**Chemical delivery module for a wet processor**

**Who needs it, and why**
- Chip plants that etch 150 mm wafers need a cabinet beside the etcher to store, clean, warm and circulate two etchants, dilute HF and HCl, independently.
- We expect to sell 40 a year. It is a premium product: purity and safety count for more than price.

**Performance, for each etchant**
- Working charge of at least 13 L; flow of at least 10 L/min.
- Pressure to the etcher never above 0.45 MPa.
- From 20 to 60 °C within 30 minutes, then held within ±2 °C.
- Filtered to 0.1 µm by a standard 10 in cartridge with locking lugs and two size 222 O-rings.
- No metal in contact with the etchant.
- Continuous duty, with a year between pump overhauls.

**Safety and care**
- A spill of one full charge plus a tenth stays inside.
- A leak is reported before 100 mL has collected.
- Etchant delivery stops on loss of air, power or exhaust, on a leak, and when a cover is taken off by hand.
- Staff can look for leaks without opening the cabinet, and can rinse its inside with pure water.

**Size and mass**
- Space 1600 mm wide, 1200 deep and 1100 high, with all rigid parts that stand out; hoses and cord excluded.
- At most 270 kg filled.

**What it connects to**
- Etchants and pure water at 0.3 MPa. Fills, supplies and water: five 1/2 in flare tubes. Returns: two 3/4 in flare tubes.
- Two gravity drains, 3/4 in flare. Drain pipes inside fall at least 1%.
- Air at 0.5 MPa, 8 mm push-in; nitrogen, 6 mm push-in.
- Exhaust duct for a 110 mm spigot, 170 m³/h, with the air intake adjustable from the front without tools.
- 208 V single phase, 25 A.

---

**What the brief asks of each loop**

Two etchants that must not depend on each other mean two complete loops: tank, pump, filter, heater and a valve that sends liquid to the etcher or back to the tank. They share only the enclosure, services and drains.

Heating sets the electrical load. A charge of 14.8 L needs 14.8 × 4.18 × 40 = 2,470 kJ, so 2 kW takes 21 minutes before losses. Two such heaters draw 19.2 A at 208 V. Two of 3 kW would draw 29 A, more than the supply gives.

**Tanks above the pump inlets**

The simplest place for a tank is the cabinet floor. But a pump 176 mm in diameter lying on that floor has its inlet 68 mm up, and would have to suck up the last 48 mm of liquid above a 20 mm tank floor. I put the tanks on a shelf, with their undersides at 358 mm and the pump inlets at 328, so the pumps flood by themselves. A plate over each suction port keeps gas out at low level.

The tanks stand at the right, pumps and heaters at the left, and the filters in front, where cartridges are changed. Electrical gear sits in a box of flame-retardant PP that opens to the rear. Its underside is at 555 mm, far above the spill tray's rim at 222.

An element inside the tank would be bared at each dump. An in-line heater normally stays full until its own hand cock is opened.

**Steel carries, plastic contains**

An all-plastic cabinet would shrug off the vapour, but it sags. Take 500 N spread along one 950 mm floor bearer. A solid PP bar of 50 x 25 bends about 16 mm before creep; a steel tube of that size with a 2 mm wall bends 0.3 mm. The tray relies on a fall of only 7 mm, so the frame is welded S235 tube, powder coated. PP and PVC panels of 12 mm close it. The PP panels that are screwed on have 6.5 mm holes for M4 screws, which lets them grow against the steel.

The tray floor is one 20 mm PP sheet with its falls cut in and no hole through it. It slopes 1.1 and 1.4% to a gutter, which leads to a well. The leak sensor's prism ends 3 mm above the well's floor, so 128 × 48 × 3 mm, about 18 mL, wets it. The price is only 5 mm of sheet under the well. Skirts on the panels lead drips over the tray's rim.

**A pump with wide bellows and a short stroke**

Air-driven PTFE bellows keep metal out of the liquid. The question is their proportion. Folds 112 mm outside and 86 inside have a mean diameter of 99 mm, or 7,700 mm². A stroke of 13.5 mm displaces 104 mL, which at two strokes a second is 12.5 L/min. Bellows of 70 mm mean diameter would need a 27 mm stroke and flex each fold twice as far. Here each of the eight folds moves 0.84 mm either way from the middle.

The air is limited to 0.3 MPa, and as air and liquid act on the same bellows, so is the liquid. A relief valve opens at 0.4 MPa.

The outer cases are PP, which creeps under bolts. Six M5 studs clamp them through disc springs with 6 × 2.3 = 13.8 kN. At 0.45 MPa the air pushes them apart with 16,500 × 0.45 = 7.4 kN, and the O-rings add 2.3. After 0.3 mm of creep the studs still give 11.7 kN against these 9.7.

**Valves that shut by themselves**

Direct solenoid valves would put coils in acid vapour. I use air-operated diaphragm valves and keep the solenoids in the dry box. A spring holds each valve shut with 153 N. Liquid at 0.45 MPa on the diaphragm, at its mean diameter of 19.3 mm, lifts with 132 N at most. Air at 0.5 MPa on the 31 mm piston, less its stem, gives 705 × 0.5 = 350 N, against 200 N of spring when open. Lost air or power therefore shuts all 15 valves. At the pump's 0.3 MPa, 65 N are left for the friction of two O-rings, but at 0.45 only 21: shutting at that pressure is to be tested.

Bodies and diaphragms are PTFE; cylinders, pistons and caps are PVDF. Seven single and four twin bodies take actuators of one design.

**Processes for 40 cabinets a year**

No mould pays at this volume.

- Tanks, tray, shelves and most walls are routed from PP sheet and hot-gas welded. Housings, 3 mm deep in most plates, locate the plates with 0.2 mm of play a side, and run 4 mm past the plates' ends because the cutter leaves round corners.
- Most plastic parts of pumps, valves and filters are turned or milled from PTFE, PVDF, PFA and PP bar or block.
- The pumps' flat stainless rings and pads are laser-cut.
- Frame tube is sawn, and vented where closed tubes meet.
- PFA tubes are cut square and, where they turn, bent warm.

Bought parts include the flare fittings, cartridges, PFA-sheathed heating elements, sensors, switchgear, solenoid bank, regulators, spray gun and O-rings.

**Order of assembly**

1. Weld and coat the frame; fit its feet, switches and seals.
2. Weld the tray with its walls and shelves, and test it with water.
3. Build pumps, valves, filters, heaters and tanks on the bench, and mount them on the tray.
4. Slide the loaded tray in from the left.
5. Fit duct, drains, right panel, and the rear panel with its wired box.
6. Lay the long tubes, then cables and air lines.
7. Close the box and panels, run on pure water and prove the interlocks.

**Check against the brief**

- Space: met. From stop button to drain elbows it is 1,423 mm wide; from the shut damper's knob to the exhaust collar 1,082 deep; 1,000 high.
- Mass: about 258 kg filled, an estimate from 223 of parts and 35 of liquid; to be tested on a scale.
- Charge: met, 256 × 326 × 177 mm = 14.8 L at the full sensor.
- Flow: 12.5 L/min displaced; what passes filter and lines is to be tested.
- Pressure: 0.3 MPa from the pump in normal running. If its regulator fails, 0.5 MPa of air drive it, and the relief valve, which opens at 0.4, must pass the full flow below 0.45. That isn't shown: the valve's flow curve has to be checked before release, and the peaks of the pulsing flow measured.
- Heating: 21 minutes for the tank's charge, about 24 with the liquid in the rest of the loop, before losses; time and ±2 °C to be tested.
- Cartridge: its fit is met; the socket is 44.5 mm and the bowl 72 mm in bore. The 0.1 µm rest on the cartridge ordered, whose rating its maker has to confirm.
- No metal in the etchant: met; springs and heaters in the liquid are PFA-sheathed.
- A year between overhauls: 63 million strokes; to be tested.
- Spill: met. The tray holds about 58 L, less a few litres for what stands in it, against 16.3.
- Leak report: 18 mL in the well, plus what clings to the floor on the way; to be tested.
- Safe stop: met by spring-shut valves and a safety relay fed by the leak, exhaust and cover switches. After such a stop, the service key setting revives only the drain, flush and recirculation valves, the water inlet and the sump pump.
- Looking in: met, by a clear window at the front and a side panel of clear PVC to the right of the tanks. From the front, a PP wall hides most of the tank bay; from the right, one looks beneath the tanks through an arch and along the gap behind them. The narrow gaps between tanks and walls stay hidden, and rely on the leak sensors.
- Rinsing: met, by a water gun on a coiled hose. With the front panel off, it gets water only at the service key setting.
- Connections: met, with five 1/2 in and two 3/4 in flare unions, two 3/4 in flare drains, push-ins of 8 and 6 mm and a 110 mm spigot.
- Drain fall: missed. Both drain pipes fall 2%, but some legs of the tubes that feed them are level, and the overflow tube forms a trap. The level legs must be bent anew to fall 1% as well; which valves or ports have to move for that, and whether the tubes then still clear what stands beside them, has to be worked out. I'd keep the trap, as a seal, but it can't fall all the way: the buyer must be asked to exempt it, and has to agree before release. To keep it full, the controller lets pure water into an emptied tank at start-up and at each change of etchant, for three minutes past the full sensor: of 6.3 L, 4.3 raise the level until the overflow opens, and 2 run into the trap, which holds about 0.2.
- Exhaust: the intake is set by a disc that closes a 16 mm gap in eight turns by hand: met. The flow of 170 m³/h is to be tested.
- Supply: met, 19.6 A with the controls.
- Cost: not costed.

I accept some weak spots. There is no pulsation damper, so the flow pulses. Tanks come out only after the upper duct and the valve beam. Each valve cylinder is matched to its own pocket so that its air port points the right way, which makes a spare cylinder a fitting job.

The model that follows doesn't have the new bends yet. They hold up its release, as they answer a line of the brief.

design.py (build123d, millimetres) builds the pieces and their assembly, and ends with product, the parts list, where each made piece names the folder of its shop programs. Its other words: bodies: what moves as one, the first standing still; joins: how the copies of a body hold; joints: a tree, each at 0 in the pose drawn; stops: copies that meet at the end of a range; springs: their two ends; order: each copy with the way it comes from, and how far; show: about six seconds of the product at work; yearly: how many are made in a year; spec: the ratings, loads, sizes and flows of such a product; drives: what moves each axis; tools: tool points with their payload; harnesses: wires and cables with their ends, holds and runs, cut to length; fills: oil, gas, sand, potting or vacuum in a vessel, not drawn. Part 1 of 8:

FILE: design.py
"""Chemical delivery module for a wafer wet processor: two heated, filtered loops in an exhausted cabinet."""

import math
from collections import defaultdict, namedtuple
from contextlib import contextmanager

from build123d import *


X, Y, Z = Vector(1, 0, 0), Vector(0, 1, 0), Vector(0, 0, 1)

# Frame. The front face is y = 0.
WIDTH, HEIGHT, LEG_H = 1200, 900, 100
DEPTH = 1000
TOP = LEG_H + HEIGHT
MID_Z = LEG_H + HEIGHT / 2
FACE, SLIM, FRAME_WALL, FRAME_R = 50, 25, 2, 4
OPEN_W, OPEN_H, OPEN_D = WIDTH - 2 * FACE, HEIGHT - 2 * FACE, DEPTH - 2 * SLIM
SILL = LEG_H + FACE
BEARER_XS = (-350, 0, 350)
LEDGE_W, LEDGE_T, LEDGE_HOLE, LEDGE_THREAD = 30, 4, 20, 4
SIDE_LEDGE_L = OPEN_D - 2 * LEDGE_W
SHORT_LEDGE_L, EARTH_BOSS_D, EARTH_BOSS_H, EARTH_BOSS_Y = 600, 14, 10, 635
LONG_HOLES, SIDE_HOLES, UPRIGHT_HOLES = (-450, -150, 150, 450), (-400, -135, 135, 400), (-280, 0, 280)
TUBE_VENT, TUBE_VENT_XS, TUBE_VENT_OFF = 3, (-565, *BEARER_XS, 565), 10
LEG_D, LEG_L, LEG_X, LEG_Y = 22, 54, 588, 24
LEG_THREAD_L, LEG_SPIGOT, LEG_SPIGOT_L = 24, 17, 3
FOOT_D, FOOT_H, FOOT_STUD = 38, 76, 12
EYE_X, EYE_R, EYE_ROD, EYE_LEG, EYE_Y = 498, 18, 6, 22, 6
FOOT_PLATE_L, FOOT_PLATE_T, FOOT_PLATE_R = 126, 4, 12
FOOT_PLATE_Z = LEG_H - FOOT_PLATE_T

# Panels
SHEET, GAP, PANEL_CHAMFER = 12, 2, 1
STUD_HOLE, BLIND_M5 = 8.5, 17  # depths of blind threads
HOUSING, HOUSING_PLAY, HOUSING_R = 3, 0.2, 4  # the grooves and rebates that locate welded plates
SEAL_W, SEAL_T, SEAL_FREE = 6, 6, 9  # the foam pushes with 45 N, and four magnets hold with 160 N
COVER_SWITCH_T, COVER_SWITCH_PITCH = 12, 22
PANEL_HOLE = 6.5  # under its flanged screws a PP panel can grow by 2.5 against the steel
SEAM_Y, BATTEN_W, BATTEN_L, BATTEN_Z = 420, 48, 664, 587  # behind this seam the right side comes off for the dump valves
# An angle on each post laps behind the side panel, with a foam strip between them
CORNER_FOOT, CORNER_T, SIDE_SEAL_W, SIDE_SEAL_FREE = 15, 2, 9, 3
WINDOW_W, WINDOW_H, WINDOW_R, WINDOW_Z = 742, 600, 45, 602
PANE_T, PANE_LAP = 6, 15
DAMPER_Z, DAMPER_D, DAMPER_GAP = 497, 256, 16
INLET_R, SPOKE_W, SPINDLE_D, SPINDLE_PITCH = 98, 26, 16, 2
COLLAR_D, COLLAR_WALL, COLLAR_L = 110, 5, 72
# Drip skirts lead what runs down the panels over the sump's rim, and flashings what runs down the corners
SKIRT_Z, SKIRT_H, SKIRT_NOSE, SKIRT_UNDERCUT, END_REACH, SIDE_REACH = 227, 20, 2, 5, 33, 17
SKIRT_GAP, HOOD_Z, HOOD_L, FLASHING_Z, FLASHING_L = 64, 282, 80, 247.5, 34
# Off its magnets and its sill, the access panel sinks by 3 and hangs by the heads of four pins until it is lifted
CATCH_D, CATCH_HEAD, CATCH_HEAD_L, CATCH_L, CATCH_HOLE, CATCH_IN, CATCH_ZS = 10, 15, 8, 58, 16, 18, (-230, 230)

# Sump and what is welded to it
SUMP_W, SUMP_D, SUMP_H, RIM_BEVEL = 1160, 946, 60, 11
FLOOR = SILL + SHEET
FOOTING = FLOOR - HOUSING
# The floor falls 1.1 and 1.4% from the side walls to the gutter, and the gutter 1 and 2.8% from its ends to the well
FLOOR_T, FLOOR_FALL, FALL_X, GUTTER_X, GUTTER_W, GUTTER_FALL = 20, 7, 566, -58, 6, 7
WELL_AT, WELL, WELL_R, WELL_DEEP = (-114, 281), (128, 48), 8, 15
PRISM_REACH, INTAKE_REACH, INTAKE_Z = 44, 47, 156.5  # 20 mL in the well wet the prism, and the pump draws it dry again
SHELF_W, SHELF_Y0, SHELF_Y1, SHELF_Z, SHELF_LEG_W = 216, 340, 890, 250, 200
BAY_X0, BAY_X1, BAY_Y0, BAY_Y1, BAY_TOP = -50, 568, 400, 828, 815
BAY_W, BAY_MID = BAY_X1 - BAY_X0 - 2 * SHEET, (BAY_X0 + BAY_X1) / 2
INNER_X1, INNER_STEP_X, INNER_TOP = 430, 135, 600
CAP_Y0, CAP_Y1 = 388, 462
BEAM_Y, BEAM_H, BEAM_SCREW_ZS, BEAM_SCREW_HOLE = 700, 60, (775, 803), 21
WING_X0, WING_Z0 = -184, 346
PAD = (60, 50, 40)
FLOOR_PAD, SUMP_SENSORS_AT = (110, 70), [(-168, 220), (385, 205)]
PRISM_ZS = {"Sump sensor": 158, "Flood sensor": 168.5}  # the second stands up the slope, and backs up the first
SUMP_PUMP_AT = (-133, 345)

# Pipe threads as diameter and pitch, and PFA tubes with their flare fittings
NPT = {"1/8": (10.3, 0.94), "1/4": (13.7, 1.41), "3/8": (17.1, 1.41), "1/2": (21.3, 1.81), "3/4": (26.7, 1.81)}
Tube = namedtuple("Tube", "name d bore bend npt thread nut nut_l straight rise reach grip")
T4 = Tube("6", 6.35, 3.95, 20, "1/8", 6, 19, 16, 32, 18, 32, 12)
T6 = Tube("10", 9.53, 6.33, 30, "1/4", 8, 23, 20, 38, 20, 38, 14)
T6R = T6._replace(name="10 reducing", npt="3/8", thread=9, straight=32, rise=22)
T6C = T6R._replace(straight=36)  # with a check valve in its stem
T8 = Tube("13", 12.7, 9.5, 40, "3/8", 9, 27, 22, 42, 22, 42, 16)
T12 = Tube("19", 19.05, 15.85, 60, "3/4", 11, 36, 26, 50, 30, 52, 18)
T12R = T12._replace(name="19 reducing", npt="1/2", thread=13, bore=13.5)
FLARE_SIZES = {T8: "1/2", T12: "3/4"}
PORT_ROOM = 3  # under the end of a fitting that is two turns past hand-tight
RESTRICTOR_D, RESTRICTOR_L = 1.5, 4  # 2.1 L/min at 0.3 MPa in each of a tank's two feeds; its overflow passes 7 L/min

# The fine threads of pumps and valves: pitch, width and depth of the relief, untapped floor of a pocket
FINE_PITCH, RELIEF_W, RELIEF_DEEP, TAP_ROOM = 1.5, 3, 1.2, 2.5
# Width and depth of O-ring grooves, by the cord
GLANDS = {1.5: (2, 1.2), 2: (2.8, 1.6), 3: (4, 2.3)}

# Pumps. Stations run from the middle of the body along the axis
PUMP_X, PUMP_Z, PUMP_YS = -372, 348, (454, 770)
PUMP_D, STROKE = 176, 13.5  # 104 mL a stroke, 12.5 L/min at two strokes a second
BODY_Z, MIDDLE_Z, END_Z = 26, 52, 111
PUMP_FLAT, PASSAGE_Y, PASSAGE_D, SUCTION_D, DISCHARGE_D = 79, 20, 14, 15, 12
STUD_R, STUD_COUNT, STUD_L, NUT_SEAT_Z, NUT_BORE = 78.5, 6, 228, 93, 15.5
LOAD_PAD_W, LOAD_PAD_T, LOAD_PAD_ARC = 15, 4, 14  # it spreads a stud's 2.3 kN to 5 MPa on the PP
# A stack is 11.7 high when free, and gives 2.3 kN as fitted. Six studs clamp with 13.9 kN, against 5 kN of air at 0.3 MPa or 7.4 kN at 0.45,
# and 2.3 kN of O-rings. After 0.3 of creep 11.7 kN are left, and a stud's two stacks take up 0.8 of growth.
DISC_D, DISC_BORE, DISC_PACK_T, DISC_PACKS, DISC_STACK_H = 15, 5.2, 3.5, 3, 10.9
TIE_R, TIE_D, TIE_PLAY, TIE_THREAD, TIE_HOLE_L = 63, 8, 0.1, 4, 12
TIE_SLOT = TIE_D + 1  # the rods pass the middle cases in slots that open into the bore
SHOULDER_D, SHOULDER_L, TIE_FLOAT = 5, 6, 0.4  # a rod floats in the drive plates, as its bore moves out by 0.28 at 60 C
CHAMBER_D, CASE_RING, STOP_D, END_WALL, MIDDLE_BORE, SENSOR_THREAD = 140, 143, 132, 21, 115, (12, 1)
FLANGE_Z, FLANGE_TOP, FLANGE_D, FLANGE_RING, DOWEL_D, DOWEL_L, DOWEL_IN = 14, 22, 112, 96, 4, 12, 8.5
# The bellows are wide and their stroke short, so that the folds flex within what PTFE springs back from
BELLOWS_OD, BELLOWS_ID, BELLOWS_WALL, CREST, FOLDS, FOLD_PITCH = 112, 86, 1.5, 1.5, 8, 5
NECK_Z, HEAD_Z, HEAD_T, NECK_D, HALF_RING_T = 66, 71, 6, 92, 4
HEAD_RING = 95
PLATE_Z, PLATE_D, PLATE_SCREW_R, PLATE_SCREW_ANGLES, PLATE_SINKS = 81, 138, 62, (30, 150, 210, 330), {4: (8, 4.5), 5: (10, 4.1)}
CHECK_Z, CHECK_L, CHECK_THREAD, CHECK_BORE, CHECK_NOSE, CHECK_HEX, CHECK_HEX_H = 12, 35, 32, 24, 4, 27, 5
POPPET_L, POPPET_LIFT, POPPET_SEAT, POPPET_HOLE, POPPET_HOLE_Z = 31, 4, 14, 6.5, 8
POPPET_HEAD, POPPET_NOSE, POPPET_FLOOR = 19, 3, 3
AIR_PORT_Z, AIR_PORT_ANGLE, PROBE_ANGLE, SPOT_R, SPOT_D, AIR_HOLE, PROBE_HOLE = 80, 104, 225, 86, 20, 8, 6
PUMP_FOOT_W, PUMP_FOOT_T, PUMP_FOOT_SCREW, PUMP_FOOT_BOLT, PUMP_FOOT_SINK = 208, 20, 35, 96, (11, 7)
FOOT_SPOT_D, FOOT_SPOT_Y, FOOT_THREAD_L = 10, -78, 16
COVER_T, COVER_R, NUT_GROOVE_W, NUT_GROOVE_DEEP = 6, 5, 11, 4
SENSOR_GLAND, SENSOR_GLAND_L = SENSOR_THREAD[0] + 2 * GLANDS[2][1], GLANDS[2][0]  # an O-ring seals the air in, on the sensor's plain neck
SENSOR_D, SENSOR_H, SENSOR_RISE, SENSOR_REACH, SENSOR_DROOP = 28, 26, 15, 46, 12

# Filters: front one first. Heights are the product's.
FILTER_AT = ((10, 205), (-143, 355))
HEAD_W, HEAD_R, HEAD_TOP, HEAD_PLATE, HEAD_NECK, HEAD_CHAMFER = 140, 25, 792, 20, 20, 2
HEAD_THREAD, HEAD_PITCH, GALLERY, BLEED_ORIFICE, FILTER_PASSAGE, HEAD_SCREW_HOLE = 108, 3, (86, 54), 1.2, 11, 17
BOWL_D, BOWL_ID, BOWL_BOTTOM, BOWL_FLOOR, BOWL_FLANGE, BOWL_FLANGE_T, BOWL_RING = 85, 72, 500, 12, 103, 10, 92
RING_D, RING_Z0, RING_FLUTES, FLUTE_R, FLUTE_DEEP = 126, 728, 12, 10, 3
FILTER_INLET, FILTER_VENT, FILTER_SAMPLE = (0, 37), (33, 17), (25, 5)
HEAD_SCREWS = [(x, y) for x in (-58, 58) for y in (22, 50)]
CARTRIDGE_D, CARTRIDGE_SOCKET = 68, 44.5  # 10 in cartridge with two size 222 O-rings
LOCK_D, LOCK_ZS, LOCK_LUG, LOCK_LUG_T, LOCK_NOTCH, LOCK_NOTCH_R = 77, (-7, -2.5), 8, 3, 12, 34.5  # the cartridge's bayonet in the bowl
CARTRIDGE_L, CARTRIDGE_FLOAT = 236, 1  # it hangs by its lugs, 1 clear of the head and 3 clear of the bowl's floor
BRACKET_ROOT = 70
RISERS_AT, RISER_UNION_ZS, RISER_TIE_ZS = (Vector(-80.5, 201), Vector(-67, 270)), (534, 494), (632, 782)

# Heaters
HEATER_X, HEATER_YS, HEATER_Z = -508, (143, 293), 350
HEATER_BLOCK, HEATER_BLOCK_H, HEATER_BLOCK_R, HEATER_SHELL_D, HEATER_BORE, HEATER_SHELL_L, HEATER_SOCKET = 80, 60, 2, 63, 53, 320, 15
HEATER_H = 2 * (HEATER_BLOCK_H - HEATER_SOCKET) + HEATER_SHELL_L
HEATER_PORT, HEATER_SCREW, HEATER_SCREW_HOLE, HEATER_END = 28, 32, 19, 16
HEATER_DRAIN, HEATER_GAUGE, STREET_RISE, STREET_REACH = (17, 0), (-17, 0), 14, 16
# The drain tubes fall all the way to the header: back, across between the pumps, and under the tanks. A's lies so far below B's.
HEATER_DRAIN_Y, HEATER_DRAIN_DROPS = sum(PUMP_YS) / 2, {"A": 20, "B": 0}
DRAIN_GUIDE_W, DRAIN_GUIDE_XS = 24, {"Drain post": -450, "Left drain hanger": -10, "Right drain hanger": 320}
ELEMENT_PILOT, ELEMENT_H, ELEMENT_RING, ELEMENT_FLANGE, ELEMENT_FLANGE_T = 48, 55, 50, 76, 12
ELEMENT_SCREWS = [(x, y) for x in (-29, 29) for y in (-29, 29)]
HEATER_WALL_Y0, HEATER_WALL_Y1, HEATER_WALL_TOP, HEATER_WALL_T = 90, 346, 750, 20

# Tanks: loop A's stands at the right. Ports are measured from the tank's middle
TANK_XS, TANK_Y, TANK_Z = (410, 110), 640, 358
TANK_W, TANK_D, TANK_H, TANK_FLOOR, GASKET_T, GASKET_FREE, LID_LAP = 280, 350, 273, 20, 4, 5, 5
LID_T, LID_PLAY, GASKET_SETBACK = 20, 1, 1
LID_Z = TANK_Z + TANK_H + GASKET_T + SHEET
SUCTION_Y, OVERFLOW_X, OVERFLOW_Z, TRAP_Z, TRAP_SLOT_Z = 130, -25, 575, 270, 287
TANK_GUTTER_W, VORTEX_PLATE = 60, (90, 50)
DOWN_PIPE_Z, JET_Z, JET_ANGLE, JET_L = 396, 420, 60, 45  # what returns to a tank enters below the low level
SIPHON_HOLE, SIPHON_HOLE_Z = 2, 605  # in the recirculation pipe, over the liquid: it lets nitrogen into hot tube and heater as they drain
TANK_WALL_H, TANK_SHELF_D, SHELF_BEAM_H, KERB = TANK_H - TANK_FLOOR, TANK_D + 2, 76, 14
SHELF_BEAM_Z = TANK_Z + KERB - SHELF_BEAM_H / 2
LID_PORTS = {"recirculation": (-20, 94, T8), "relief": (70, 102, T8), "return": (60, 142, T12), "water": (0, 38, T8),
             "vent": (-65, -40, T8), "bleed": (-30, -90, T4), "nitrogen": (-116, 10, T4), "probe": (20, -100, T6)}
FILL_VALVE_AT, FILL_HOLE_AT, FILL_HOLE, RETURN_Z = (91, -95), (91, -145), 17, 783
LID_END_SCREWS, LID_SIDE_SCREWS = (-60, 60), (-140, 0, 140)
LID_SCREWS = [(x, y * (TANK_D - SHEET) / 2) for x in LID_END_SCREWS for y in (-1, 1)] + [(x * (TANK_W - SHEET) / 2, y) for x in (-1, 1) for y in LID_SIDE_SCREWS]
LEVEL_X, LEVEL_ZS, LEVEL_WINDOW, LEVEL_WALL = 60, (410, 490, 555), 19, 3
LEVEL_BAR = (30, 190, 20)
LEVEL_SENSOR_L = LEVEL_BAR[2] - HOUSING + SHEET - LEVEL_WALL - 0.2

# Diaphragm valves. Heights run from the body's top face
VALVE_L, VALVE_W, VALVE_H, VALVE_PORT, VALVE_OFFSET = 56, 44, 40, -26, 3.5
INLET_DEEP, OUTLET_D, ORIFICE_DEEP = 21.5, 7.8, 34
VALVE_SCREWS = ((-21, -16), (21, 16))
TWIN_L, TWIN_PITCH, TWIN_PORT_Y, TWIN_PORT_Z, TWIN_SCREW_ZS = 88, 40, -8, -24, (-6, -34)
TWIN_PASSAGE_AT, TWIN_PASSAGE_D = (-10.5, -22), 9
ACTUATOR_D, ACTUATOR_FLATS, ACTUATOR_THREAD, ACTUATOR_H, VALVE_LIFT = 38, 36, 30, 50, 2.5
CAP_THREAD, CAP_SPIGOT, CAP_T, CAP_PIN_R, CAP_PIN_HOLE, INDICATOR_D = 34, 10, 5, 13, 3, 5
RIM_Z, RIM_T, RIM_D, WEB_D, WEB_T, WEB_R = -10, 2.5, 28.3, 22, 0.4, 3
SUPPORT_D, SUPPORT_BORE, SUPPORT_TOP = 16.6, 5.2, -7.5  # the web spans 3 from its support to its rim: 2 to 3 MPa at 0.45 MPa
RIM_RING, NOSE_DEEP = 25, 5  # at 5 N m the cylinder clamps the rim on its land with 10 MPa; an O-ring round the land seals on as the PTFE creeps
MOUTH_D, MOUTH_DEEP = 31, 1.5  # a plain start for the thread
SEAT_Z, SEAT_D, PLUG_D, ORIFICE, VALVE_ROOM, VALVE_FLOOR = -21.5, 11, 10, 8, 21, -24
PISTON_D, PISTON_Z, PISTON_T, STEM_D, STEM_SEAL_Z, STEM_STUD, STEM_RELIEF, PLUG_HOLE = 31, 16, 9, 8, 6, 5, 1.6, 7
PISTON_RING, PISTON_GLAND = 27, 1.7  # a deep groove, so that the O-ring slides lightly
PILOT_Z, PILOT_THREAD_L, PILOT_HOLE, PILOT_RISER, PILOT_RISER_R, WEEP_D, BREATHER_Z, DRY_ROOM = 9, 6, 10.5, 2.5, 9.5, 1.5, 36.5, 14
SPRING_D, SPRING_WIRE, SPRING_L, SPRING_FREE, SPRING_COILS = 24, 3, 25, 33, 4  # 153 N and 365 MPa shut, 200 N and 480 MPa open; 0.45 MPa lifts with 110 N
FLUSH_X, FLUSH_Z = 289, 518
INLET_VALVE_X, INLET_VALVE_Z, WATER_UNION_Z, WATER_FEED_Z = 300, 440, 330, 890
METER_L, METER_SOCKET, RELIEF_REACH = 64, (-29, 0, 28), 26
BENCH_W, BENCH_D = 105, 60
WATER_X = sum(TANK_XS) / 2
FILTER_VALVE_XS, FILTER_VALVE_Z = (9, -144), 400
DUMP_XS, DUMP_Y, DUMP_Z = (525, 470), 660, 254
FILTER_PAD_Z, FILL_VALVE_Z = FILTER_VALVE_Z - VALVE_PORT - VALVE_H - PAD[2], LID_Z - HOUSING + PAD[2] + VALVE_H
INLET_PAD_Z = INLET_VALVE_Z - VALVE_PORT - VALVE_H - PAD[2]

# Drains: 1-1/2 in schedule 80 pipe
PIPE_D, PIPE_ID, SOCKET_D, SOCKET_L, CAP_DOME, FALL = 48.3, 38.1, 60, 32, 11, 0.02
MANIFOLD_ID = 30.3  # hollow bar, whose wall takes the whole length of the pipe threads
ELBOW_R, BUSH_RIM, OUTLET_X, GROMMET_HOLE = 32, 2, 762, 58
Drain = namedtuple("Drain", "x y z stand")
MANIFOLD, HEADER = Drain(-306, 150, 308, -266), Drain(330, 332, 253, 376)
# Ports: place along the cabinet, lean from upright toward the rear, tube
MANIFOLD_PORTS = {"flush": (-213, 0, T8), "sample B": (-173, 30, T4), "sump": (-133, 0, T6), "filter B": (-94, 0, T8),
                  "filter A": (-41, 0, T8), "sample A": (59, 20, T4), "overflow": (135, 0, T12R)}
HEADER_PORTS = {"breather": (346, 0, T8), "flush": (436, 125, T8), "dump B": (DUMP_XS[1], 90, T8), "dump A": (DUMP_XS[0], 90, T8), "probe": (505, 0, T8),
                "heater A": (405, 90, T4), "heater B": (550, 45, T4)}
# A probe in the header reports a blocked drain. Its fibre lies in a loop under the amplifier.
DRAIN_PROBE_D, DRAIN_PROBE_H, FIBRE_D, FIBRE_LOOP_AT, FIBRE_LOOP_R = 32, 30, 2.2, Vector(546, 372, 487), 36
AMPLIFIER, AMPLIFIER_AT, AMPLIFIER_SCREWS = (40, 50, 14), (403, 556), ((-14, -31), (-14, 31))
COCK_H, COCK_PLUG_Z = 82, 50
BOSS_D, BOSS_H, BOSS_HOLE, BOSS_SPIGOT = 30, 10, 25, 5.5  # welded ports of header and duct
STAND_W, STAND_SCREW, STAND_HOLE, STRAP_H, STRAP_GAP = 76, 31, 17, 31, 1

DUCT_X0, DUCT_X1, DUCT_Y, DUCT_Z0, DUCT_Z1, DUCT_END = -215, 345, 500, 580, 860, DEPTH + 30
REST_W, REST_LAP, REST_JAWS, REST_LIP = 40, 18, 64, 6

# Spray gun and its coiled hose
GUN_AT, GUN_LEAN, GUN_EYE, GUN_PIVOT = (318, 100, 750), 15, (-26, 172), (-34, 124)
UNION_AT = (467, 250, 768)
GUN_BRACKET_Y, GUN_BRACKET_T, GUN_SLOT_W, GUN_SLOT_H, HOOK_DEEP, HOOK_TIP = 140, 20, 18, 20, 12, 5
COIL_R, COIL_PITCH, COIL_Y = 22, 11.6, 112
COIL_KNEE, COIL_SAG_R, COIL_LEAN_R, COIL_TURNS = (307, 538), 118, 420, (11, 24)

# The courses of bent tubes: the distance to the first corner, the corners between, and the distance from the last
TUBE_COURSES = {"Suction tube A": (440, 40),
                "Bleed tube A": (82, 227), "Bleed tube B": (82, 227),
                "Tank drain tube A": (108, 60), "Tank drain tube B": (30, (330, 790, DUMP_Z), 60),
                "Dump tube A": (5, 5), "Dump tube B": (5, 5),
                "Bowl drain tube A": (56, 25), "Bowl drain tube B": (56, 25),
                "Waste tube A": (20, 40), "Waste tube B": (70, 30),
                "Sample tube A": (16, 14), "Sample tube B": (40, 16),
                "Overflow tube": (40, *[(MANIFOLD_PORTS["overflow"][0], y, TRAP_Z) for y in (600, 430)], 110),
                "Water inlet tube": (80, 46),
                "Manifold flush tube": (250, (MANIFOLD_PORTS["flush"][0], 255, 188), 200)}
WATER_TEE_REACH = 100
GUN_FEED = (55, (378, 355, 645), (368, 345, 545), 130)
FLUSH_FEED = (44, (244, 472, 732), *[(x, BAY_Y0 - 8, 325) for x in (376, 181)], 32)
RISER_TOP, FILTRATE_TOP = 884, 900

# Control box
BOX_X0, BOX_X1, BOX_Y0, BOX_Z0, BOX_Z1 = -512, 40, 830, 555, 915
BOX_Y1, PARTITION_X = DEPTH - SHEET, -113
BOX_W, BOX_H, BOX_D = BOX_X1 - BOX_X0, BOX_Z1 - BOX_Z0, BOX_Y1 - BOX_Y0 - SHEET
BOX_X, BOX_Y, BOX_Z = (BOX_X0 + BOX_X1) / 2, BOX_Y1 - BOX_D / 2, (BOX_Z0 + BOX_Z1) / 2
HATCH_X0, HATCH_X1, HATCH_Z0, HATCH_Z1 = BOX_X0 + SHEET, BOX_X1 - SHEET - 15, BOX_Z0 + SHEET, BOX_Z1 - SHEET
DOOR_Z0, INLET_PLATE_T, INLET_Z, INLET_LAP = 632, 8, 598, 24
GAS_INLETS, GAS_INLET_L = {"air": (15, 8), "nitrogen": (13, 6)}, 18  # thread and line
RESET_DEEP, RESET_STROKE, KEY_DEEP, SWITCH_DEEP, SIGNAL_DEEP = 40, 3, 40, 55, 16
GLAND_H, GLAND_THREAD_L, CORD_D = 28, 12, 13
INLET_XS = {"switch": -455, "power": -385, "signal": -320, "key": -250, "reset": -180, "air": -82, "nitrogen": TANK_XS[1] + LID_PORTS["nitrogen"][0]}
INLET_SCREWS = [(x, HATCH_Z0 - 18) for x in (-484, -324, -164, -4)] + [(x, DOOR_Z0 - 14) for x in (HATCH_X0 - 18, HATCH_X1 + 8)]
HINGE_ZS, HINGE_SCREW, LATCH_AT = (680, 855), (18, 12), (HATCH_X1 - 25, 768)
MOUNT_T, MOUNT_X0, MOUNT_X1 = 3, HATCH_X0 + 4, PARTITION_X - 4
MOUNT_X, MOUNT_Y, HATCH_X, DOOR_Z = (MOUNT_X0 + MOUNT_X1) / 2, BOX_Y0 + SHEET + MOUNT_T, (HATCH_X0 + HATCH_X1) / 2, (DOOR_Z0 + HATCH_Z1) / 2
MOUNT_SCREWS = [(x, BOX_Z + z) for x in (-434, -130) for z in (-124.5, 124.5)]
DOOR_SWITCH_Y, DOOR_SWITCH_Z, EARTH_AT = BOX_Y1 - 46, 880, (-452.5, 762)
LUG_BARREL = (10, 0, 10)
DOOR_TAG = (PARTITION_X + SHEET + 10, DOOR_SWITCH_Z)
# Two rails lie between three wire ducts, which a fourth joins at the left. Terminals have the pitch of one module or half a module, and the ducts' slots that of one.
MODULE, ROW_PITCH, TERMINAL_H, TERMINAL_DEEP, TIER = 9, 73, 24.5, 3, 7
RAIL_W, RAIL_H, RAIL_T, RAIL_BARB = 35, 7.5, 1, 0.8
WIRE_DUCT_W, WIRE_DUCT_H, WIRE_DUCT_WALL, WIRE_SLOT = 30, 60, 1.5, 6
RAIL_ZS, WIRE_DUCT_ZS = [BOX_Z + k * ROW_PITCH for k in (1, -1)], [BOX_Z + k * ROW_PITCH for k in (2, 0, -2)]
RAIL_X0, RAIL_LS = MOUNT_X0 + WIRE_DUCT_W + 1, (38 * MODULE, 28 * MODULE)
UPRIGHT_DUCT_X, UPRIGHT_DUCT_L = MOUNT_X0 + WIRE_DUCT_W / 2, 36 * MODULE
BOARD_W, BOARD_H, BOARD_T, BOARD_R, BOARD_AT, BOARD_HOLE, BOARD_LIFT = 90, 80, 1.6, 2, (-165, RAIL_ZS[1]), 5, 10
SENSOR_SOCKETS, SUPPLY_SOCKET = [(12 * k - 30, 27) for k in range(6)], (-24, -27)
STOP_AT, STOP_SCREW, STOP_BODY, STOP_DEEP, STOP_SOCKET = (200, 824), 28, 40, 36, (-18, 0, -26)
# Switchgear: rail, first module of each copy, width in modules, height, depth
SWITCHGEAR = {"Heater terminals": (0, (2,), 3, 70, 72), "Heater breaker": (0, (5, 9), 4, 86, 70), "Control breaker": (0, (13,), 4, 86, 70),
              "Contactor": (0, (17,), 5, 78, 86), "Solid-state relay": (0, (22, 25), 2, 90, 104), "Power supply": (0, (28,), 4, 90, 100),
              "Limit relay": (0, (32,), 2, 90, 100), "Safety relay": (0, (34,), 3, 90, 110),
              "Mains terminals": (1, (0,), 3, 56, 60), "Controller": (1, (3,), 10, 90, 75), "Signal terminals": (1, (13,), 14, 70, 60)}
TERMINAL_Y = MOUNT_Y + RAIL_H + TERMINAL_H
END_CLAMPS = ((0, 1), (0, 24), (0, 27), (0, 37), (1, 27))  # rail and module: they close each row, and leave air beside the solid-state relays
# The terminals along the top and along the bottom of each device. Bars part the columns from left to right; within one, the tiers run from the plate outward.
WAYS = "|".join(f"{k}a {k}b {k}c" for k in range(1, 29))
TERMINALS = {"Heater terminals": ("PE1 PE2 PE3|A1 A2 APE|B1 B2 BPE", "PE4 PE5 PE6|A1 A2 APE|B1 B2 BPE"),
             "Heater breaker": ("1||3|", "2||4|"), "Control breaker": ("1||3|", "2||4|"),
             "Contactor": ("1|3|5|7|21", "2|4|6|8|A1 A2 22"), "Solid-state relay": ("L1|", "T1|A1 A2"),
             "Power supply": ("P1|P2|M1|M2", "PE|N|L|"),
             "Limit relay": ("1a 1b 1c|1d 1e 1s|2a 2b 2c|2d 2e 2s", "|11 A1 A2|14 23 24|"),
             "Safety relay": ("S33|13|41|42||", "14 A1 A2|23 24|33 34|S11 S12|S21 S22|S34 Y32"),
             "Mains terminals": ("1a 1b 1c|2a 2b 2c|PE1 PE2 PE3", "L1|L2|PE"),
             "Controller": ("||L M|FE|Q1 Q2 Q3|Q4 Q5 Q6|||||||" + "|".join(f"I{k} I{k + 1} I{k + 2}" for k in range(1, 25, 3)),
                            "|".join(f"{k}a {k}b|{k}c {k}s" for k in range(1, 9)) + "|||CS CH CL|CV CG"),
             "Signal terminals": (WAYS, WAYS)}
# Terminals in the backs of the devices on the inlet plate, as seen from outside
BACK_TERMINALS = {"switch": {"1": (5.5, -9), "3": (-5.5, -9), "2": (5.5, 11), "4": (-5.5, 11)},
                  "key": {"11": (0, 3), "12": (-5, 3), "14": (5, 3), "23": (-3, -3), "24": (3, -3)}, "reset": {"13": (-3, 0), "14": (3, 0)},
                  "signal": {"1": (-4, 2), "2": (-8, 2), "3": (-4, -2), "4": (-8, -2), "7": (4, 2), "8": (8, 2), "9": (4, -2), "10": (8, -2)}}
PLUG_PITCH, PLUG_WIDE, PLUG_DEEP, HOST_PORT = 3.81, 11.4, 6, (-27, -12)  # the sockets of pluggable terminals, and the etcher's on the controller
ROUND_SOCKETS = {"M8": (8, 7), "M12": (12, 9), "M17": (17, 10)}  # thread and length
SOCKET_PINS = {"M8": (1, 3.4), "M12": (1, 5), "M17": (2, 6.4)}  # diameter of the pins, and of their circle
HEATER_SOCKETS = {"heater": ("M17", (-7, 16), 3), "cut-out": ("M12", (6, -13), 8)}  # size, place and pins
# Air gear on the back of the box: places, width, height, depth
REGULATOR_Z, BANK_AT, STATION_PITCH, AIR_ZONES, FEED_D = 646, (-64, 770), 12, (-18, 18), 8
AIR_REGULATOR_Z = 634
AIR_GEAR = {"Solenoid bank": ([BANK_AT], 64, 132, 32), "Air regulator": ([(BANK_AT[0], AIR_REGULATOR_Z)], 64, 60, 40),
            "Nitrogen regulator": ([(INLET_XS["nitrogen"], REGULATOR_Z)], 28, 60, 40), "Exhaust switch": ([(-10, 868)], 30, 30, 34)}
# The bank's stations from the top down, with two outlets each. They leave at its right side, or through the back of the box.
# The pumps' 0.3 MPa enter at the top and the pilots' 0.5 MPa at the bottom; the coils' supply is parted above the service stations.
PUMP_STATIONS = [("back", "pump A front", "pump A rear"), ("back", "pump B rear", "pump B front")]
RUN_STATIONS = [("side", "supply B", "supply A"), ("side", "water B", "water A"), ("side", "fill B", "fill A")]
SERVICE_STATIONS = [("side", "recirculate B", "recirculate A"), ("back", "drain filter B", "drain filter A"), ("back", "sump pump"),
                    ("side", "flush manifold", "flush header"), ("side", "dump B", "dump A")]
STATIONS = PUMP_STATIONS + RUN_STATIONS + SERVICE_STATIONS
NODE_X, NODE_W, NODE_H, NODE_SOCKETS = 20, 24, 12, {"bus": (16, 5), "coils": (46, 3)}  # the bank's bus node; each socket's distance from the wall, and its poles
COLLET_L, COLLET_WALL, HOSE_GRIP, REGULATOR_INLET = 5, 2, 15, -20  # the push-in ports of the air gear; those at the back stand out through the wall
TAB_L, TABS_AT = 7, {"1": (-5, 24), "2": (5, 24)}  # the exhaust switch's blades
SIDE_OUTLET_YS, BACK_OUTLET_XS, GAS_Y = (856, 866), (-80, -66), 861
AIR_PORT_DEEP, LINE_HOLE = GAS_Y - BOX_Y0 - SHEET, 9

# The ways of leads and air lines
LEAD_D, MULTICORE_D, HOSE_D, POWER_D, GUIDE_HOLE = 4, 5, 6, 8.5, 4.5
PUSH_IN_L, PILOT_RISE, GAS_RISE, ENTRY_T = 16, 10, 13, 4
LINE_BOARD_X, LINE_BOARD_Y1, LINE_BOARD_TOP, LINE_ARM_Y1, LINE_ARM_Z0 = 2 * SHEET - SUMP_W / 2, 505, 876, 800, 705
LINE_NOSE_Y, LINE_NOSE_Z = 220, 854
PROBE_RISE, PROBE_REACH, SUMP_PUMP_PORT = 14, 14, (-18, 26, 44)
DUMP_LINE_X, DUMP_LINE_ZS = 524, (322, 308)
# Two bars on two combs carry the looms behind the tanks. The lower one has a leg beside each tank's level sensors.
COMB_XS, BAR_Y, BAR_W, BAR_X0, BAR_X1, BAR_ZS = (75, 390), 902, 20, 58, 518, {"Pilot bar": 820, "Lead bar": 630}
BAR_LEG_XS, BAR_FOOT_Z = [BAR_X1 - BAR_W / 2 + x - TANK_XS[0] for x in TANK_XS], 430
HOT_X, HOT_RAMP = -426, 40  # the hot tubes pass beside the heaters, whose elements lift out through the top
HOT_ZS, HOT_Y, HANGER_Y, TUBE_BRACKET_XS, TUBE_LIP = (945, 920), BEAM_Y + SHEET + VALVE_W / 2 - TWIN_PORT_Y, 440, (-380, -170), 2.5
CLIP_REACH, CLIP_H, CLIP_T, TIE_W = 8, 3, 2, 3.6
SADDLE, SADDLE_SLOT = (16, 10, 5), (5, 2)  # a tie mount's length along the loom, width and height, and the slot for its tie
BAY_LINE_YS, BAY_CLIP_ZS = {"drain filter B": 695, "sump pump": 720, "sump 2": 424}, {"drain filter B": (660, 520), "sump pump": (660, 520, 390), "sump 2": (420, 280)}
# The lead along the inner wall and the flush valve's pilot lines on the wall cap
WALL_CLIPS, CAP_CLIP_X, CAP_LINE_YS = ((395, 440), (215, 433), (0, 505)), 204, (404, 411)
# On the line board the sensors' leads rise at one y and the pumps' hoses at another; each loom has its own height on the arm
RISER_Y, HOSE_Y, ARM_ZS = 375, 480, {"hoses": 720, "leads": 752, "switches": 824, "earth": 866}

# Where the lines pass the side walls of the box as y, z and diameter, or its back as x, z and diameter
PUMP_ENDS, ENTRY_YS = [f"pump {loop} {end}" for loop in "AB" for end in ("front", "rear")], (867, 880, 893)
LEAK_LEADS, STROKE_LEADS = [f"{end} leak" for end in PUMP_ENDS] + ["sump 1", "sump 2"], [f"{end} stroke" for end in PUMP_ENDS]
POWER_ENTRY = {"heater A": (ENTRY_YS[0], 887, POWER_D), "heater B": (ENTRY_YS[1] + 4, 887, POWER_D)}
POWER_ENTRY |= {name: (y, 873, MULTICORE_D) for name, y in zip(("earth", "cut-out A", "cut-out B"), ENTRY_YS)}
WIRE_ENTRY = {name: (ENTRY_YS[k % 3], 710 + 10 * (k // 3), LEAD_D) for k, name in enumerate(("pressure A", "pressure B", *STROKE_LEADS, *LEAK_LEADS))}
WIRE_ENTRY |= {name: (y, 790, d) for name, y, d in zip(("stop", "front switch", "top switch"), ENTRY_YS, (MULTICORE_D, LEAD_D, LEAD_D))}
LEVEL_LEADS = [f"level {loop} {word}" for loop in "AB" for word in ("full", "work", "low")]
SENSOR_ENTRY = {name: (853 + 9 * (k % 6), WIRE_DUCT_ZS[2] + 9 * (k < 6), LEAD_D)
                for k, name in zip((0, 1, 2, 3, *range(5, 12)), ("flow B", "temperature B", "flow A", "temperature A", "drain level", *LEVEL_LEADS))}
AIR_ENTRY = {"nitrogen A": (GAS_Y, LID_Z + GAS_RISE, HOSE_D), "exhaust": (GAS_Y, DUCT_Z1, HOSE_D)}
BACK_ENTRY = {"nitrogen B": (INLET_XS["nitrogen"], LID_Z + GAS_RISE, HOSE_D)}
for station, (outlet_face, *served) in enumerate(STATIONS):
    entry, columns = (AIR_ENTRY, SIDE_OUTLET_YS) if outlet_face == "side" else (BACK_ENTRY, BACK_OUTLET_XS)
    station_z = BANK_AT[1] + STATION_PITCH * ((len(STATIONS) - 1) / 2 - station)
    entry |= {name: (column, station_z, HOSE_D if name in PUMP_ENDS else LEAD_D) for name, column in zip(served, columns)}
AIR_ENTRY["inlet water"] = (SIDE_OUTLET_YS[1], BACK_ENTRY["sump pump"][1], LEAD_D)  # it shares the sump pump's station
PUMP_HOSE_RUNS = {name: (dict(zip(BACK_OUTLET_XS, (766, 752)))[x], z) for name, (x, z, _) in BACK_ENTRY.items() if name in PUMP_ENDS}


# Features that the pieces share. They act on the piece that is being built.

def block(x0, x1, y0, y1, z0, z1, mode=Mode.ADD):
    with Locations((x0, y0, z0)):
        Box(x1 - x0, y1 - y0, z1 - z0, align=Align.MIN, mode=mode)


def boss(d, at, way, length, mode=Mode.ADD):
    with Locations(Plane(at, z_dir=way)):
        Cylinder(d / 2, length, align=(Align.CENTER, Align.CENTER, Align.MIN), mode=mode)


def bore(d, at, way, depth):
    boss(d, at, way, depth, Mode.SUBTRACT)


def holes(d, spots, top=SHEET, depth=None):
    """Holes from the face z = top downward, as far as z = 0 if no depth is given."""
    with Locations(*[(x, y, top) for x, y in spots]):
        Cylinder(d / 2, depth or top, align=(Align.CENTER, Align.CENTER, Align.MAX), mode=Mode.SUBTRACT)


def npt_port(tube, at, way, depth=0, d=None):
    """A tapped NPT port for that tube's fitting, and the passage behind it."""
    bore(NPT[tube.npt][0], at, way, tube.thread + PORT_ROOM)
    if depth:
        bore(d or round(tube.bore), at, way, depth)


def outline_on(plane, corners):
    """A sketch of corners (u, v), or (u, v, radius) where the corner is round."""
    with BuildSketch(plane, mode=Mode.PRIVATE) as outline:
        Polygon(*[c[:2] for c in corners], align=None)
        for u, v, radius in (c for c in corners if len(c) == 3):
            fillet(outline.vertices().sort_by_distance((u, v, 0))[0], radius)
    return outline.sketch


def turned(*profile, mode=Mode.ADD):
    """Revolves an outline of radius and z about the z axis."""
    revolve(outline_on(Plane.XZ, profile), Axis.Z, mode=mode)


def hoop(outer, inner, z0, z1, mode=Mode.ADD):
    turned((inner / 2, z0), (outer / 2, z0), (outer / 2, z1), (inner / 2, z1), mode=mode)


def groove(outer, inner, z0, z1):
    hoop(outer, inner, z0, z1, Mode.SUBTRACT)


def face_gland(inner, cord):
    """Outer and inner diameter and depth of the groove for an O-ring in a face."""
    wide, deep = GLANDS[cord]
    return inner + cord + wide, inner + cord - wide, deep


def face_groove(inner, cord, z, way):
    outside, inside, deep = face_gland(inner, cord)
    groove(outside, inside, *sorted((z, z + way * deep)))


def piston_groove(bore_d, cord, z, deep=None):
    """For an O-ring that seals in that bore."""
    wide, usual = GLANDS[cord]
    groove(bore_d, bore_d - 2 * (deep or usual), z - wide / 2, z + wide / 2)


def slab(width, height, z0=0, z1=SHEET, radius=0, at=(0, 0), mode=Mode.ADD):
    with BuildSketch(Plane.XY.offset(z0)) as outline:
        with Locations(at):
            RectangleRounded(width, height, radius) if radius else Rectangle(width, height)
    extrude(outline.sketch, z1 - z0, mode=mode)


def cut_out(*corners, thick=SHEET, on=Plane.XY, mode=Mode.ADD):
    extrude(outline_on(on, corners), thick, dir=on.z_dir, mode=mode)


# The footprint of a plate on the one that it is welded to, the z of that face, and the depth of the housing
Seat = namedtuple("Seat", "x y width height face deep", defaults=[SHEET, HOUSING])


def housing_size(seat):
    """A housing is longer than its plate by the corners that the cutter leaves."""
    ends = (HOUSING_R, HOUSING_PLAY) if seat.width > seat.height else (HOUSING_PLAY, HOUSING_R)
    return seat.width + 2 * ends[0], seat.height + 2 * ends[1]


def housings(seats):
    for seat in seats:
        low = max(seat.face - seat.deep, 0)
        slab(*housing_size(seat), low, low + seat.deep, HOUSING_R, (seat.x, seat.y), Mode.SUBTRACT)


def end_seats(width, y, height, face=SHEET):
    """Rebates at both ends of a plate of that width."""
    return [Seat(side * (width - SHEET) / 2, y, SHEET, height, face) for side in (-1, 1)]


def rim_seats(width, height, face=SHEET):
    return end_seats(width, 0, height, face) + [Seat(0, side * (height - SHEET) / 2, width, SHEET, face) for side in (-1, 1)]


def hexagon(flats, at, way, length, mode=Mode.ADD):
    with BuildSketch(Plane(at, z_dir=way)) as outline:
        RegularPolygon(flats / 2, 6, major_radius=False)
    extrude(outline.sketch, length, mode=mode)


def polar(radius, angle, z=0):
    return Vector(radius * math.cos(math.radians(angle)), radius * math.sin(math.radians(angle)), z)


def flare_end(tube, at, way, reach):
    """One leg of a flare fitting: neck and nut, which ends at reach."""
    at = Vector(at)
    boss(tube.d + 6, at, way, reach - tube.nut_l)
    boss(tube.nut, at + way * (reach - tube.nut_l), way, tube.nut_l - 4)
    with Locations(Plane(at + way * (reach - 2), z_dir=way)):
        Cone(tube.nut / 2, tube.nut / 2 - 3, 4)


def flare_bore(tube, at, way, reach):
    at = Vector(at)
    bore(tube.bore, at, way, reach)
    bore(tube.d, at + way * reach, -way, tube.grip)


def round_socket(size, mouth, way, pins=4):
    """The threaded collar and the pins that take a circular plug, to IEC 61076-2."""
    (d, long), (pin_d, circle) = ROUND_SOCKETS[size], SOCKET_PINS[size]
    boss(d, mouth, -way, long)
    bore(d - 2, mouth, -way, long - 1)
    for k in range(pins):
        boss(pin_d, point(pose(mouth, way), *polar(circle / 2, 360 * k / pins)) - way, -way, long - 1.5)


def collet(line, at, way, long=COLLET_L):
    """A push-in port for an air line, which stands out so far."""
    boss(line + 2 * COLLET_WALL, at, way, long)
    bore(line + 0.1, Vector(at) + way * long, -way, HOSE_GRIP)


def back_terminals(name, deep, d):
    holes(d, BACK_TERMINALS[name].values(), TERMINAL_DEEP - deep, TERMINAL_DEEP)


def plain_plate(width, height, thick=SHEET):
    with BuildPart() as piece:
        slab(width, height, 0, thick)
    return piece.part


def plain_tube(outer, inner, length):
    with BuildPart() as piece:
        hoop(outer, inner, 0, length)
    return piece.part


# Standard parts

def cap_screw(d, length):
    head, key = {4: (7, 3), 5: (8.5, 4), 6: (10, 5)}[d]
    with BuildPart() as piece:
        turned((0, -length), (d / 2, -length), (d / 2, 0), (head / 2, 0), (head / 2, 0.9 * d), (head / 2 - 0.4, d), (0, d))
        hexagon(key, (0, 0, d), -Z, 0.55 * d, Mode.SUBTRACT)
    return piece.part


def button_screw(d, length):
    head, high, key = {3: (5.7, 1.65, 2), 4: (7.6, 2.2, 2.5), 5: (9.5, 2.75, 3)}[d]
    with BuildPart() as piece:
        turned((0, -length), (d / 2, -length), (d / 2, 0), (head / 2, 0), (head / 2, 0.15 * high), (0.45 * head, 0.4 * high), (0.22 * head, high), (0, high))
        hexagon(key, (0, 0, high), -Z, 0.6 * high, Mode.SUBTRACT)
    return piece.part


def make_panel_screw():
    with BuildPart() as piece:
        turned((0, -SHEET - LEDGE_T), (2, -SHEET - LEDGE_T), (2, 0), (4.7, 0), (4.7, 0.8), (3.6, 0.8), (1.7, 2.2), (0, 2.2))
        hexagon(2.5, (0, 0, 2.2), -Z, 1.3, Mode.SUBTRACT)
    return piece.part


def nut(d, flats, high):
    with BuildPart() as piece:
        hexagon(flats, (0, 0, 0), Z, high)
        bore(d, (0, 0, 0), Z, high)
    return piece.part


def make_shoulder_screw():
    """Its shoulder ends at z = 0."""
    stud, shoulder = TIE_THREAD / 2, SHOULDER_D / 2
    with BuildPart() as piece:
        turned((0, -8), (stud, -8), (stud, 0), (shoulder, 0), (shoulder, SHOULDER_L), (4.5, SHOULDER_L), (4.5, SHOULDER_L + 3.5), (0, SHOULDER_L + 3.5))
        hexagon(2.5, (0, 0, SHOULDER_L + 3.5), -Z, 2, Mode.SUBTRACT)
    return piece.part

def make_disc_spring_stack():
    """Packs of five nested discs that face each other in turn, as fitted."""
    pitch = DISC_STACK_H / DISC_PACKS
    cone, inner, outer = pitch - DISC_PACK_T, DISC_BORE / 2, DISC_D / 2
    with BuildPart() as piece:
        hoop(DISC_D, DISC_BORE, 0, DISC_STACK_H)
        for k in range(1, DISC_PACKS):
            mouth, root = (outer, inner + 1) if k % 2 else (inner, outer - 1)
            turned((mouth, k * pitch - cone), (mouth, k * pitch + cone), (root, k * pitch), mode=Mode.SUBTRACT)
    return piece.part


def o_ring(inner, cord):
    with BuildPart() as piece:
        Torus((inner + cord) / 2, cord / 2)
    return piece.part


def connector(tube):
    with BuildPart() as piece:
        boss(NPT[tube.npt][0], (0, 0, 3), -Z, tube.thread + 3)
        hexagon(round(NPT[tube.npt][0]) + 3, (0, 0, 3), Z, 7)
        flare_end(tube, (0, 0, 10), Z, tube.straight - 10)
        flare_bore(tube, (0, 0, -tube.thread), Z, tube.straight + tube.thread)
    return piece.part


def make_orifice_connector():
    with BuildPart() as piece:
        add(connector(T8))
        hoop(T8.d, RESTRICTOR_D, 0, RESTRICTOR_L)
    return piece.part


def tube_gland(tube):
    """The tube slides right through it until its nut is drawn up."""
    with BuildPart() as piece:
        add(connector(tube))
        bore(tube.d, (0, 0, -tube.thread), Z, tube.straight + tube.thread)
    return piece.part


def grommet(hole, line, lip, barbed=True, plate=SHEET):
    """It sits in a plate that lies below z = 0. Without a barb it ends flush there, and holds by its interference."""
    with BuildPart() as piece:
        hoop(hole + 0.3, line - 0.1, -plate, 0)
        hoop(hole + 2 * lip, line - 0.1, 0, 1.5)
        if barbed:
            hoop(hole + 2 * lip, line - 0.1, -plate - 1.5, -plate)
    return piece.part


def elbow(tube):
    """Male elbow: the thread points to -z, the nut to +x."""
    with BuildPart() as piece:
        stem, crown = NPT[tube.npt][0] / 2, tube.d / 2 + 4
        turned((0, -tube.thread), (stem, -tube.thread), (stem, 3), (crown, 6), (crown, tube.rise + crown - 3), (crown - 3, tube.rise + crown), (0, tube.rise + crown))
        flare_end(tube, (0, 0, tube.rise), X, tube.reach)
        flare_bore(tube, (0, 0, tube.rise), X, tube.reach)
        bore(tube.bore + 1, (0, 0, -tube.thread), Z, tube.thread + tube.rise + tube.bore / 2 + 0.5)
    return piece.part


def swivel_elbow(tube):
    """A spanner turns its stem, while its leg stays where it points."""
    with BuildPart() as piece:
        add(elbow(tube))
        hexagon(19, (0, 0, 2), Z, 5)
        bore(tube.bore + 1, (0, 0, 0), Z, tube.rise)
    return piece.part


def make_street_elbow():
    """The male thread points to -z, the female one to +x."""
    corner = Z * STREET_RISE
    with BuildPart() as piece:
        boss(NPT[T4.npt][0], corner, -Z, STREET_RISE + T4.thread)
        boss(16, corner - X * 8, X, STREET_REACH + 8)
        npt_port(T4, corner + X * STREET_REACH, -X, STREET_REACH)
        bore(5, (0, 0, -T4.thread), Z, T4.thread + STREET_RISE + 3)
    return piece.part


def make_overflow_check_valve():
    """Angle pattern, laid out as an elbow. Its duckbill lies under the cover."""
    with BuildPart() as piece:
        add(elbow(T12))
        hexagon(24, (0, 0, T12.rise + 11), Z, 6)
    return piece.part


def tee(tube):
    """Union tee: the run lies along z, the branch points to +x."""
    with BuildPart() as piece:
        boss(tube.d + 8, (0, 0, -tube.d / 2 - 5), Z, tube.d + 10)
        for way in (Z, -Z, X):
            flare_end(tube, (0, 0, 0) if way == X else way * 5, way, tube.reach - 5 * (way != X))
        bore(tube.bore + 1, (0, 0, -tube.d), Z, 2 * tube.d)
        for way in (Z, -Z, X):
            flare_bore(tube, (0, 0, 0), way, tube.reach)
    return piece.part


def straight_union(tube):
    with BuildPart() as piece:
        hexagon(tube.nut - 3, (0, 0, -5), Z, 10)
        for way in (Z, -Z):
            flare_end(tube, (0, 0, 0), way, tube.straight)
            flare_bore(tube, (0, 0, 0), way, tube.straight)
    return piece.part


def bulkhead_union(tube):
    """Its flange lies on z = 0, and its thread goes through the wall below."""
    with BuildPart() as piece:
        hexagon(tube.nut + 9, (0, 0, 0), Z, 6)
        boss(tube.nut + 3, (0, 0, 0), -Z, SHEET + 6)
        for way in (Z, -Z):
            flare_end(tube, (0, 0, 0), way, tube.straight)
            flare_bore(tube, (0, 0, 0), way, tube.straight)
    return piece.part


def pipe_plug(tube):
    with BuildPart() as piece:
        boss(NPT[tube.npt][0], (0, 0, 2), -Z, 10)
        hexagon(14, (0, 0, 2), Z, 8)
    return piece.part


def socket_elbow():
    """The legs run from the corner along +z and +x."""
    with BuildPart() as piece:
        with BuildSketch(Plane.XY.offset(ELBOW_R)):
            Circle(SOCKET_D / 2 - 1)
            Circle(PIPE_ID / 2 + 2, mode=Mode.SUBTRACT)
        revolve(axis=Axis((ELBOW_R, 0, ELBOW_R), -Y), revolution_arc=90)
        for way in (Z, X):
            boss(SOCKET_D, way * ELBOW_R, way, SOCKET_L)
            bore(PIPE_D + 0.1, way * ELBOW_R, way, SOCKET_L)
    return piece.part


def screw_in_sensor(thread, length, body_d, body_l, tip=(0, 0), socket="M12"):
    """The thread and the tip point to -z; at the top is its socket, or the sleeve of its fibre."""
    neck = ROUND_SOCKETS[socket][1] if socket else 4
    with BuildPart() as piece:
        boss(thread, (0, 0, 0), -Z, length)
        hexagon(max(body_d, thread) + 3, (0, 0, 0), Z, 5)
        boss(body_d, (0, 0, 5), Z, body_l - 5 - neck)
        if socket:
            round_socket(socket, (0, 0, body_l), Z)
        else:
            boss(7, (0, 0, body_l), -Z, neck)
        if tip[0]:
            boss(tip[0], (0, 0, -length), -Z, tip[1])
    return piece.part


def make_leak_probe():
    """The prism points to -z, and the socket to +x."""
    with BuildPart() as piece:
        boss(NPT[T4.npt][0], (0, 0, 0), -Z, T4.thread)
        boss(4, (0, 0, -T4.thread), -Z, 20)
        hexagon(13, (0, 0, 0), Z, 5)
        boss(11, (0, 0, 5), Z, PROBE_RISE + 1)
        boss(ROUND_SOCKETS["M8"][0], (0, 0, PROBE_RISE), X, PROBE_REACH)
        round_socket("M8", (PROBE_REACH, 0, PROBE_RISE), X)
    return piece.part


def push_in(thread, length, line, union=False):
    """Push-in connector for an air line. A union takes a second line in its threaded end."""
    with BuildPart() as piece:
        boss(thread, (0, 0, 0), -Z, length)
        hexagon(max(thread + 2, line + 5), (0, 0, 0), Z, 6)
        boss(line + 4.5, (0, 0, 0), Z, PUSH_IN_L)
        bore(line - 1.5, (0, 0, -length), Z, length + PUSH_IN_L)
        bore(line + 0.1, (0, 0, 1), Z, PUSH_IN_L)
        if union:
            bore(line + 0.1, (0, 0, -length), Z, PUSH_IN_L - 1)
    return piece.part


def gas_inlet(gas):
    thread, line = GAS_INLETS[gas]
    return push_in(thread, GAS_INLET_L, line, True)


def push_in_elbow(thread, length, line, rise):
    """Swivel elbow for an air line, which leaves toward +x."""
    with BuildPart() as piece:
        boss(thread, (0, 0, 0), -Z, length)
        hexagon(max(thread + 2, line + 6), (0, 0, 0), Z, 4)
        boss(line + 5.5, (0, 0, 0), Z, rise + line / 2 + 3)
        boss(line + 4.5, (0, 0, rise), X, PUSH_IN_L)
        bore(line - 1, (0, 0, -length), Z, length + rise + line / 2)
        bore(line - 1.5, (0, 0, rise), X, PUSH_IN_L)
        bore(line + 0.1, (line, 0, rise), X, PUSH_IN_L)
    return piece.part


def cable_tie(span, high, radius=1):
    """A tie drawn tight round what is so wide and high. It lies about z, with its head at -y."""
    with BuildPart() as piece:
        slab(span + 2, high + 2, -TIE_W / 2, TIE_W / 2, radius + 1)
        slab(6, 5, -3, 3, 1, (0, -high / 2 - 2.8))
        slab(span, high, -3, 3, radius, mode=Mode.SUBTRACT)
    return piece.part


def make_tie_mount():
    """A saddle: the loom lies along x on its top, and the tie passes under its bridge."""
    (long, wide, high), (slot_w, slot_h) = SADDLE, SADDLE_SLOT
    with BuildPart() as piece:
        slab(long, wide, 0, high, 2)
        slab(slot_w, wide, (high - slot_h) / 2, (high + slot_h) / 2, mode=Mode.SUBTRACT)
    return piece.part


def make_cable_clip():
    """P-clip. The origin is its screw, and the line runs along y."""
    with BuildPart() as piece:
        block(-5, CLIP_REACH, -5, 5, 0, CLIP_T)
        boss(2 * CLIP_H, (CLIP_REACH, -5, CLIP_H), Y, 10)
        bore(LEAD_D, (CLIP_REACH, -5, CLIP_H), Y, 10)
        holes(4.3, [(0, 0)], CLIP_T)
    return piece.part


def make_dowel():
    with BuildPart() as piece:
        boss(DOWEL_D, (0, 0, 0), Z, DOWEL_L)
        chamfer(piece.edges().filter_by(GeomType.CIRCLE), 0.4)
    return piece.part


def make_case_stud():
    with BuildPart() as piece:
        boss(5, (0, 0, 0), -Z, STUD_L)
    return piece.part


# Frame: steel tube, MIG welded, ground flush and powder coated

def frame_tube(length, deep, mitred=False, vents=()):
    """Along z; a mitred tube has its long side toward +x. Vents in the +y wall open into the tubes that are welded on there."""
    with BuildPart() as piece:
        with BuildSketch():
            RectangleRounded(FACE, deep, FRAME_R)
            RectangleRounded(FACE - 2 * FRAME_WALL, deep - 2 * FRAME_WALL, FRAME_R - FRAME_WALL, mode=Mode.SUBTRACT)
        extrude(amount=length / 2, both=True)
        if mitred:
            for end in (-1, 1):
                split(bisect_by=Plane((FACE / 2, 0, end * length / 2), z_dir=(1, 0, -end)))
        for station in vents:
            bore(TUBE_VENT, (TUBE_VENT_OFF, 0, station), Y, deep)
    return piece.part
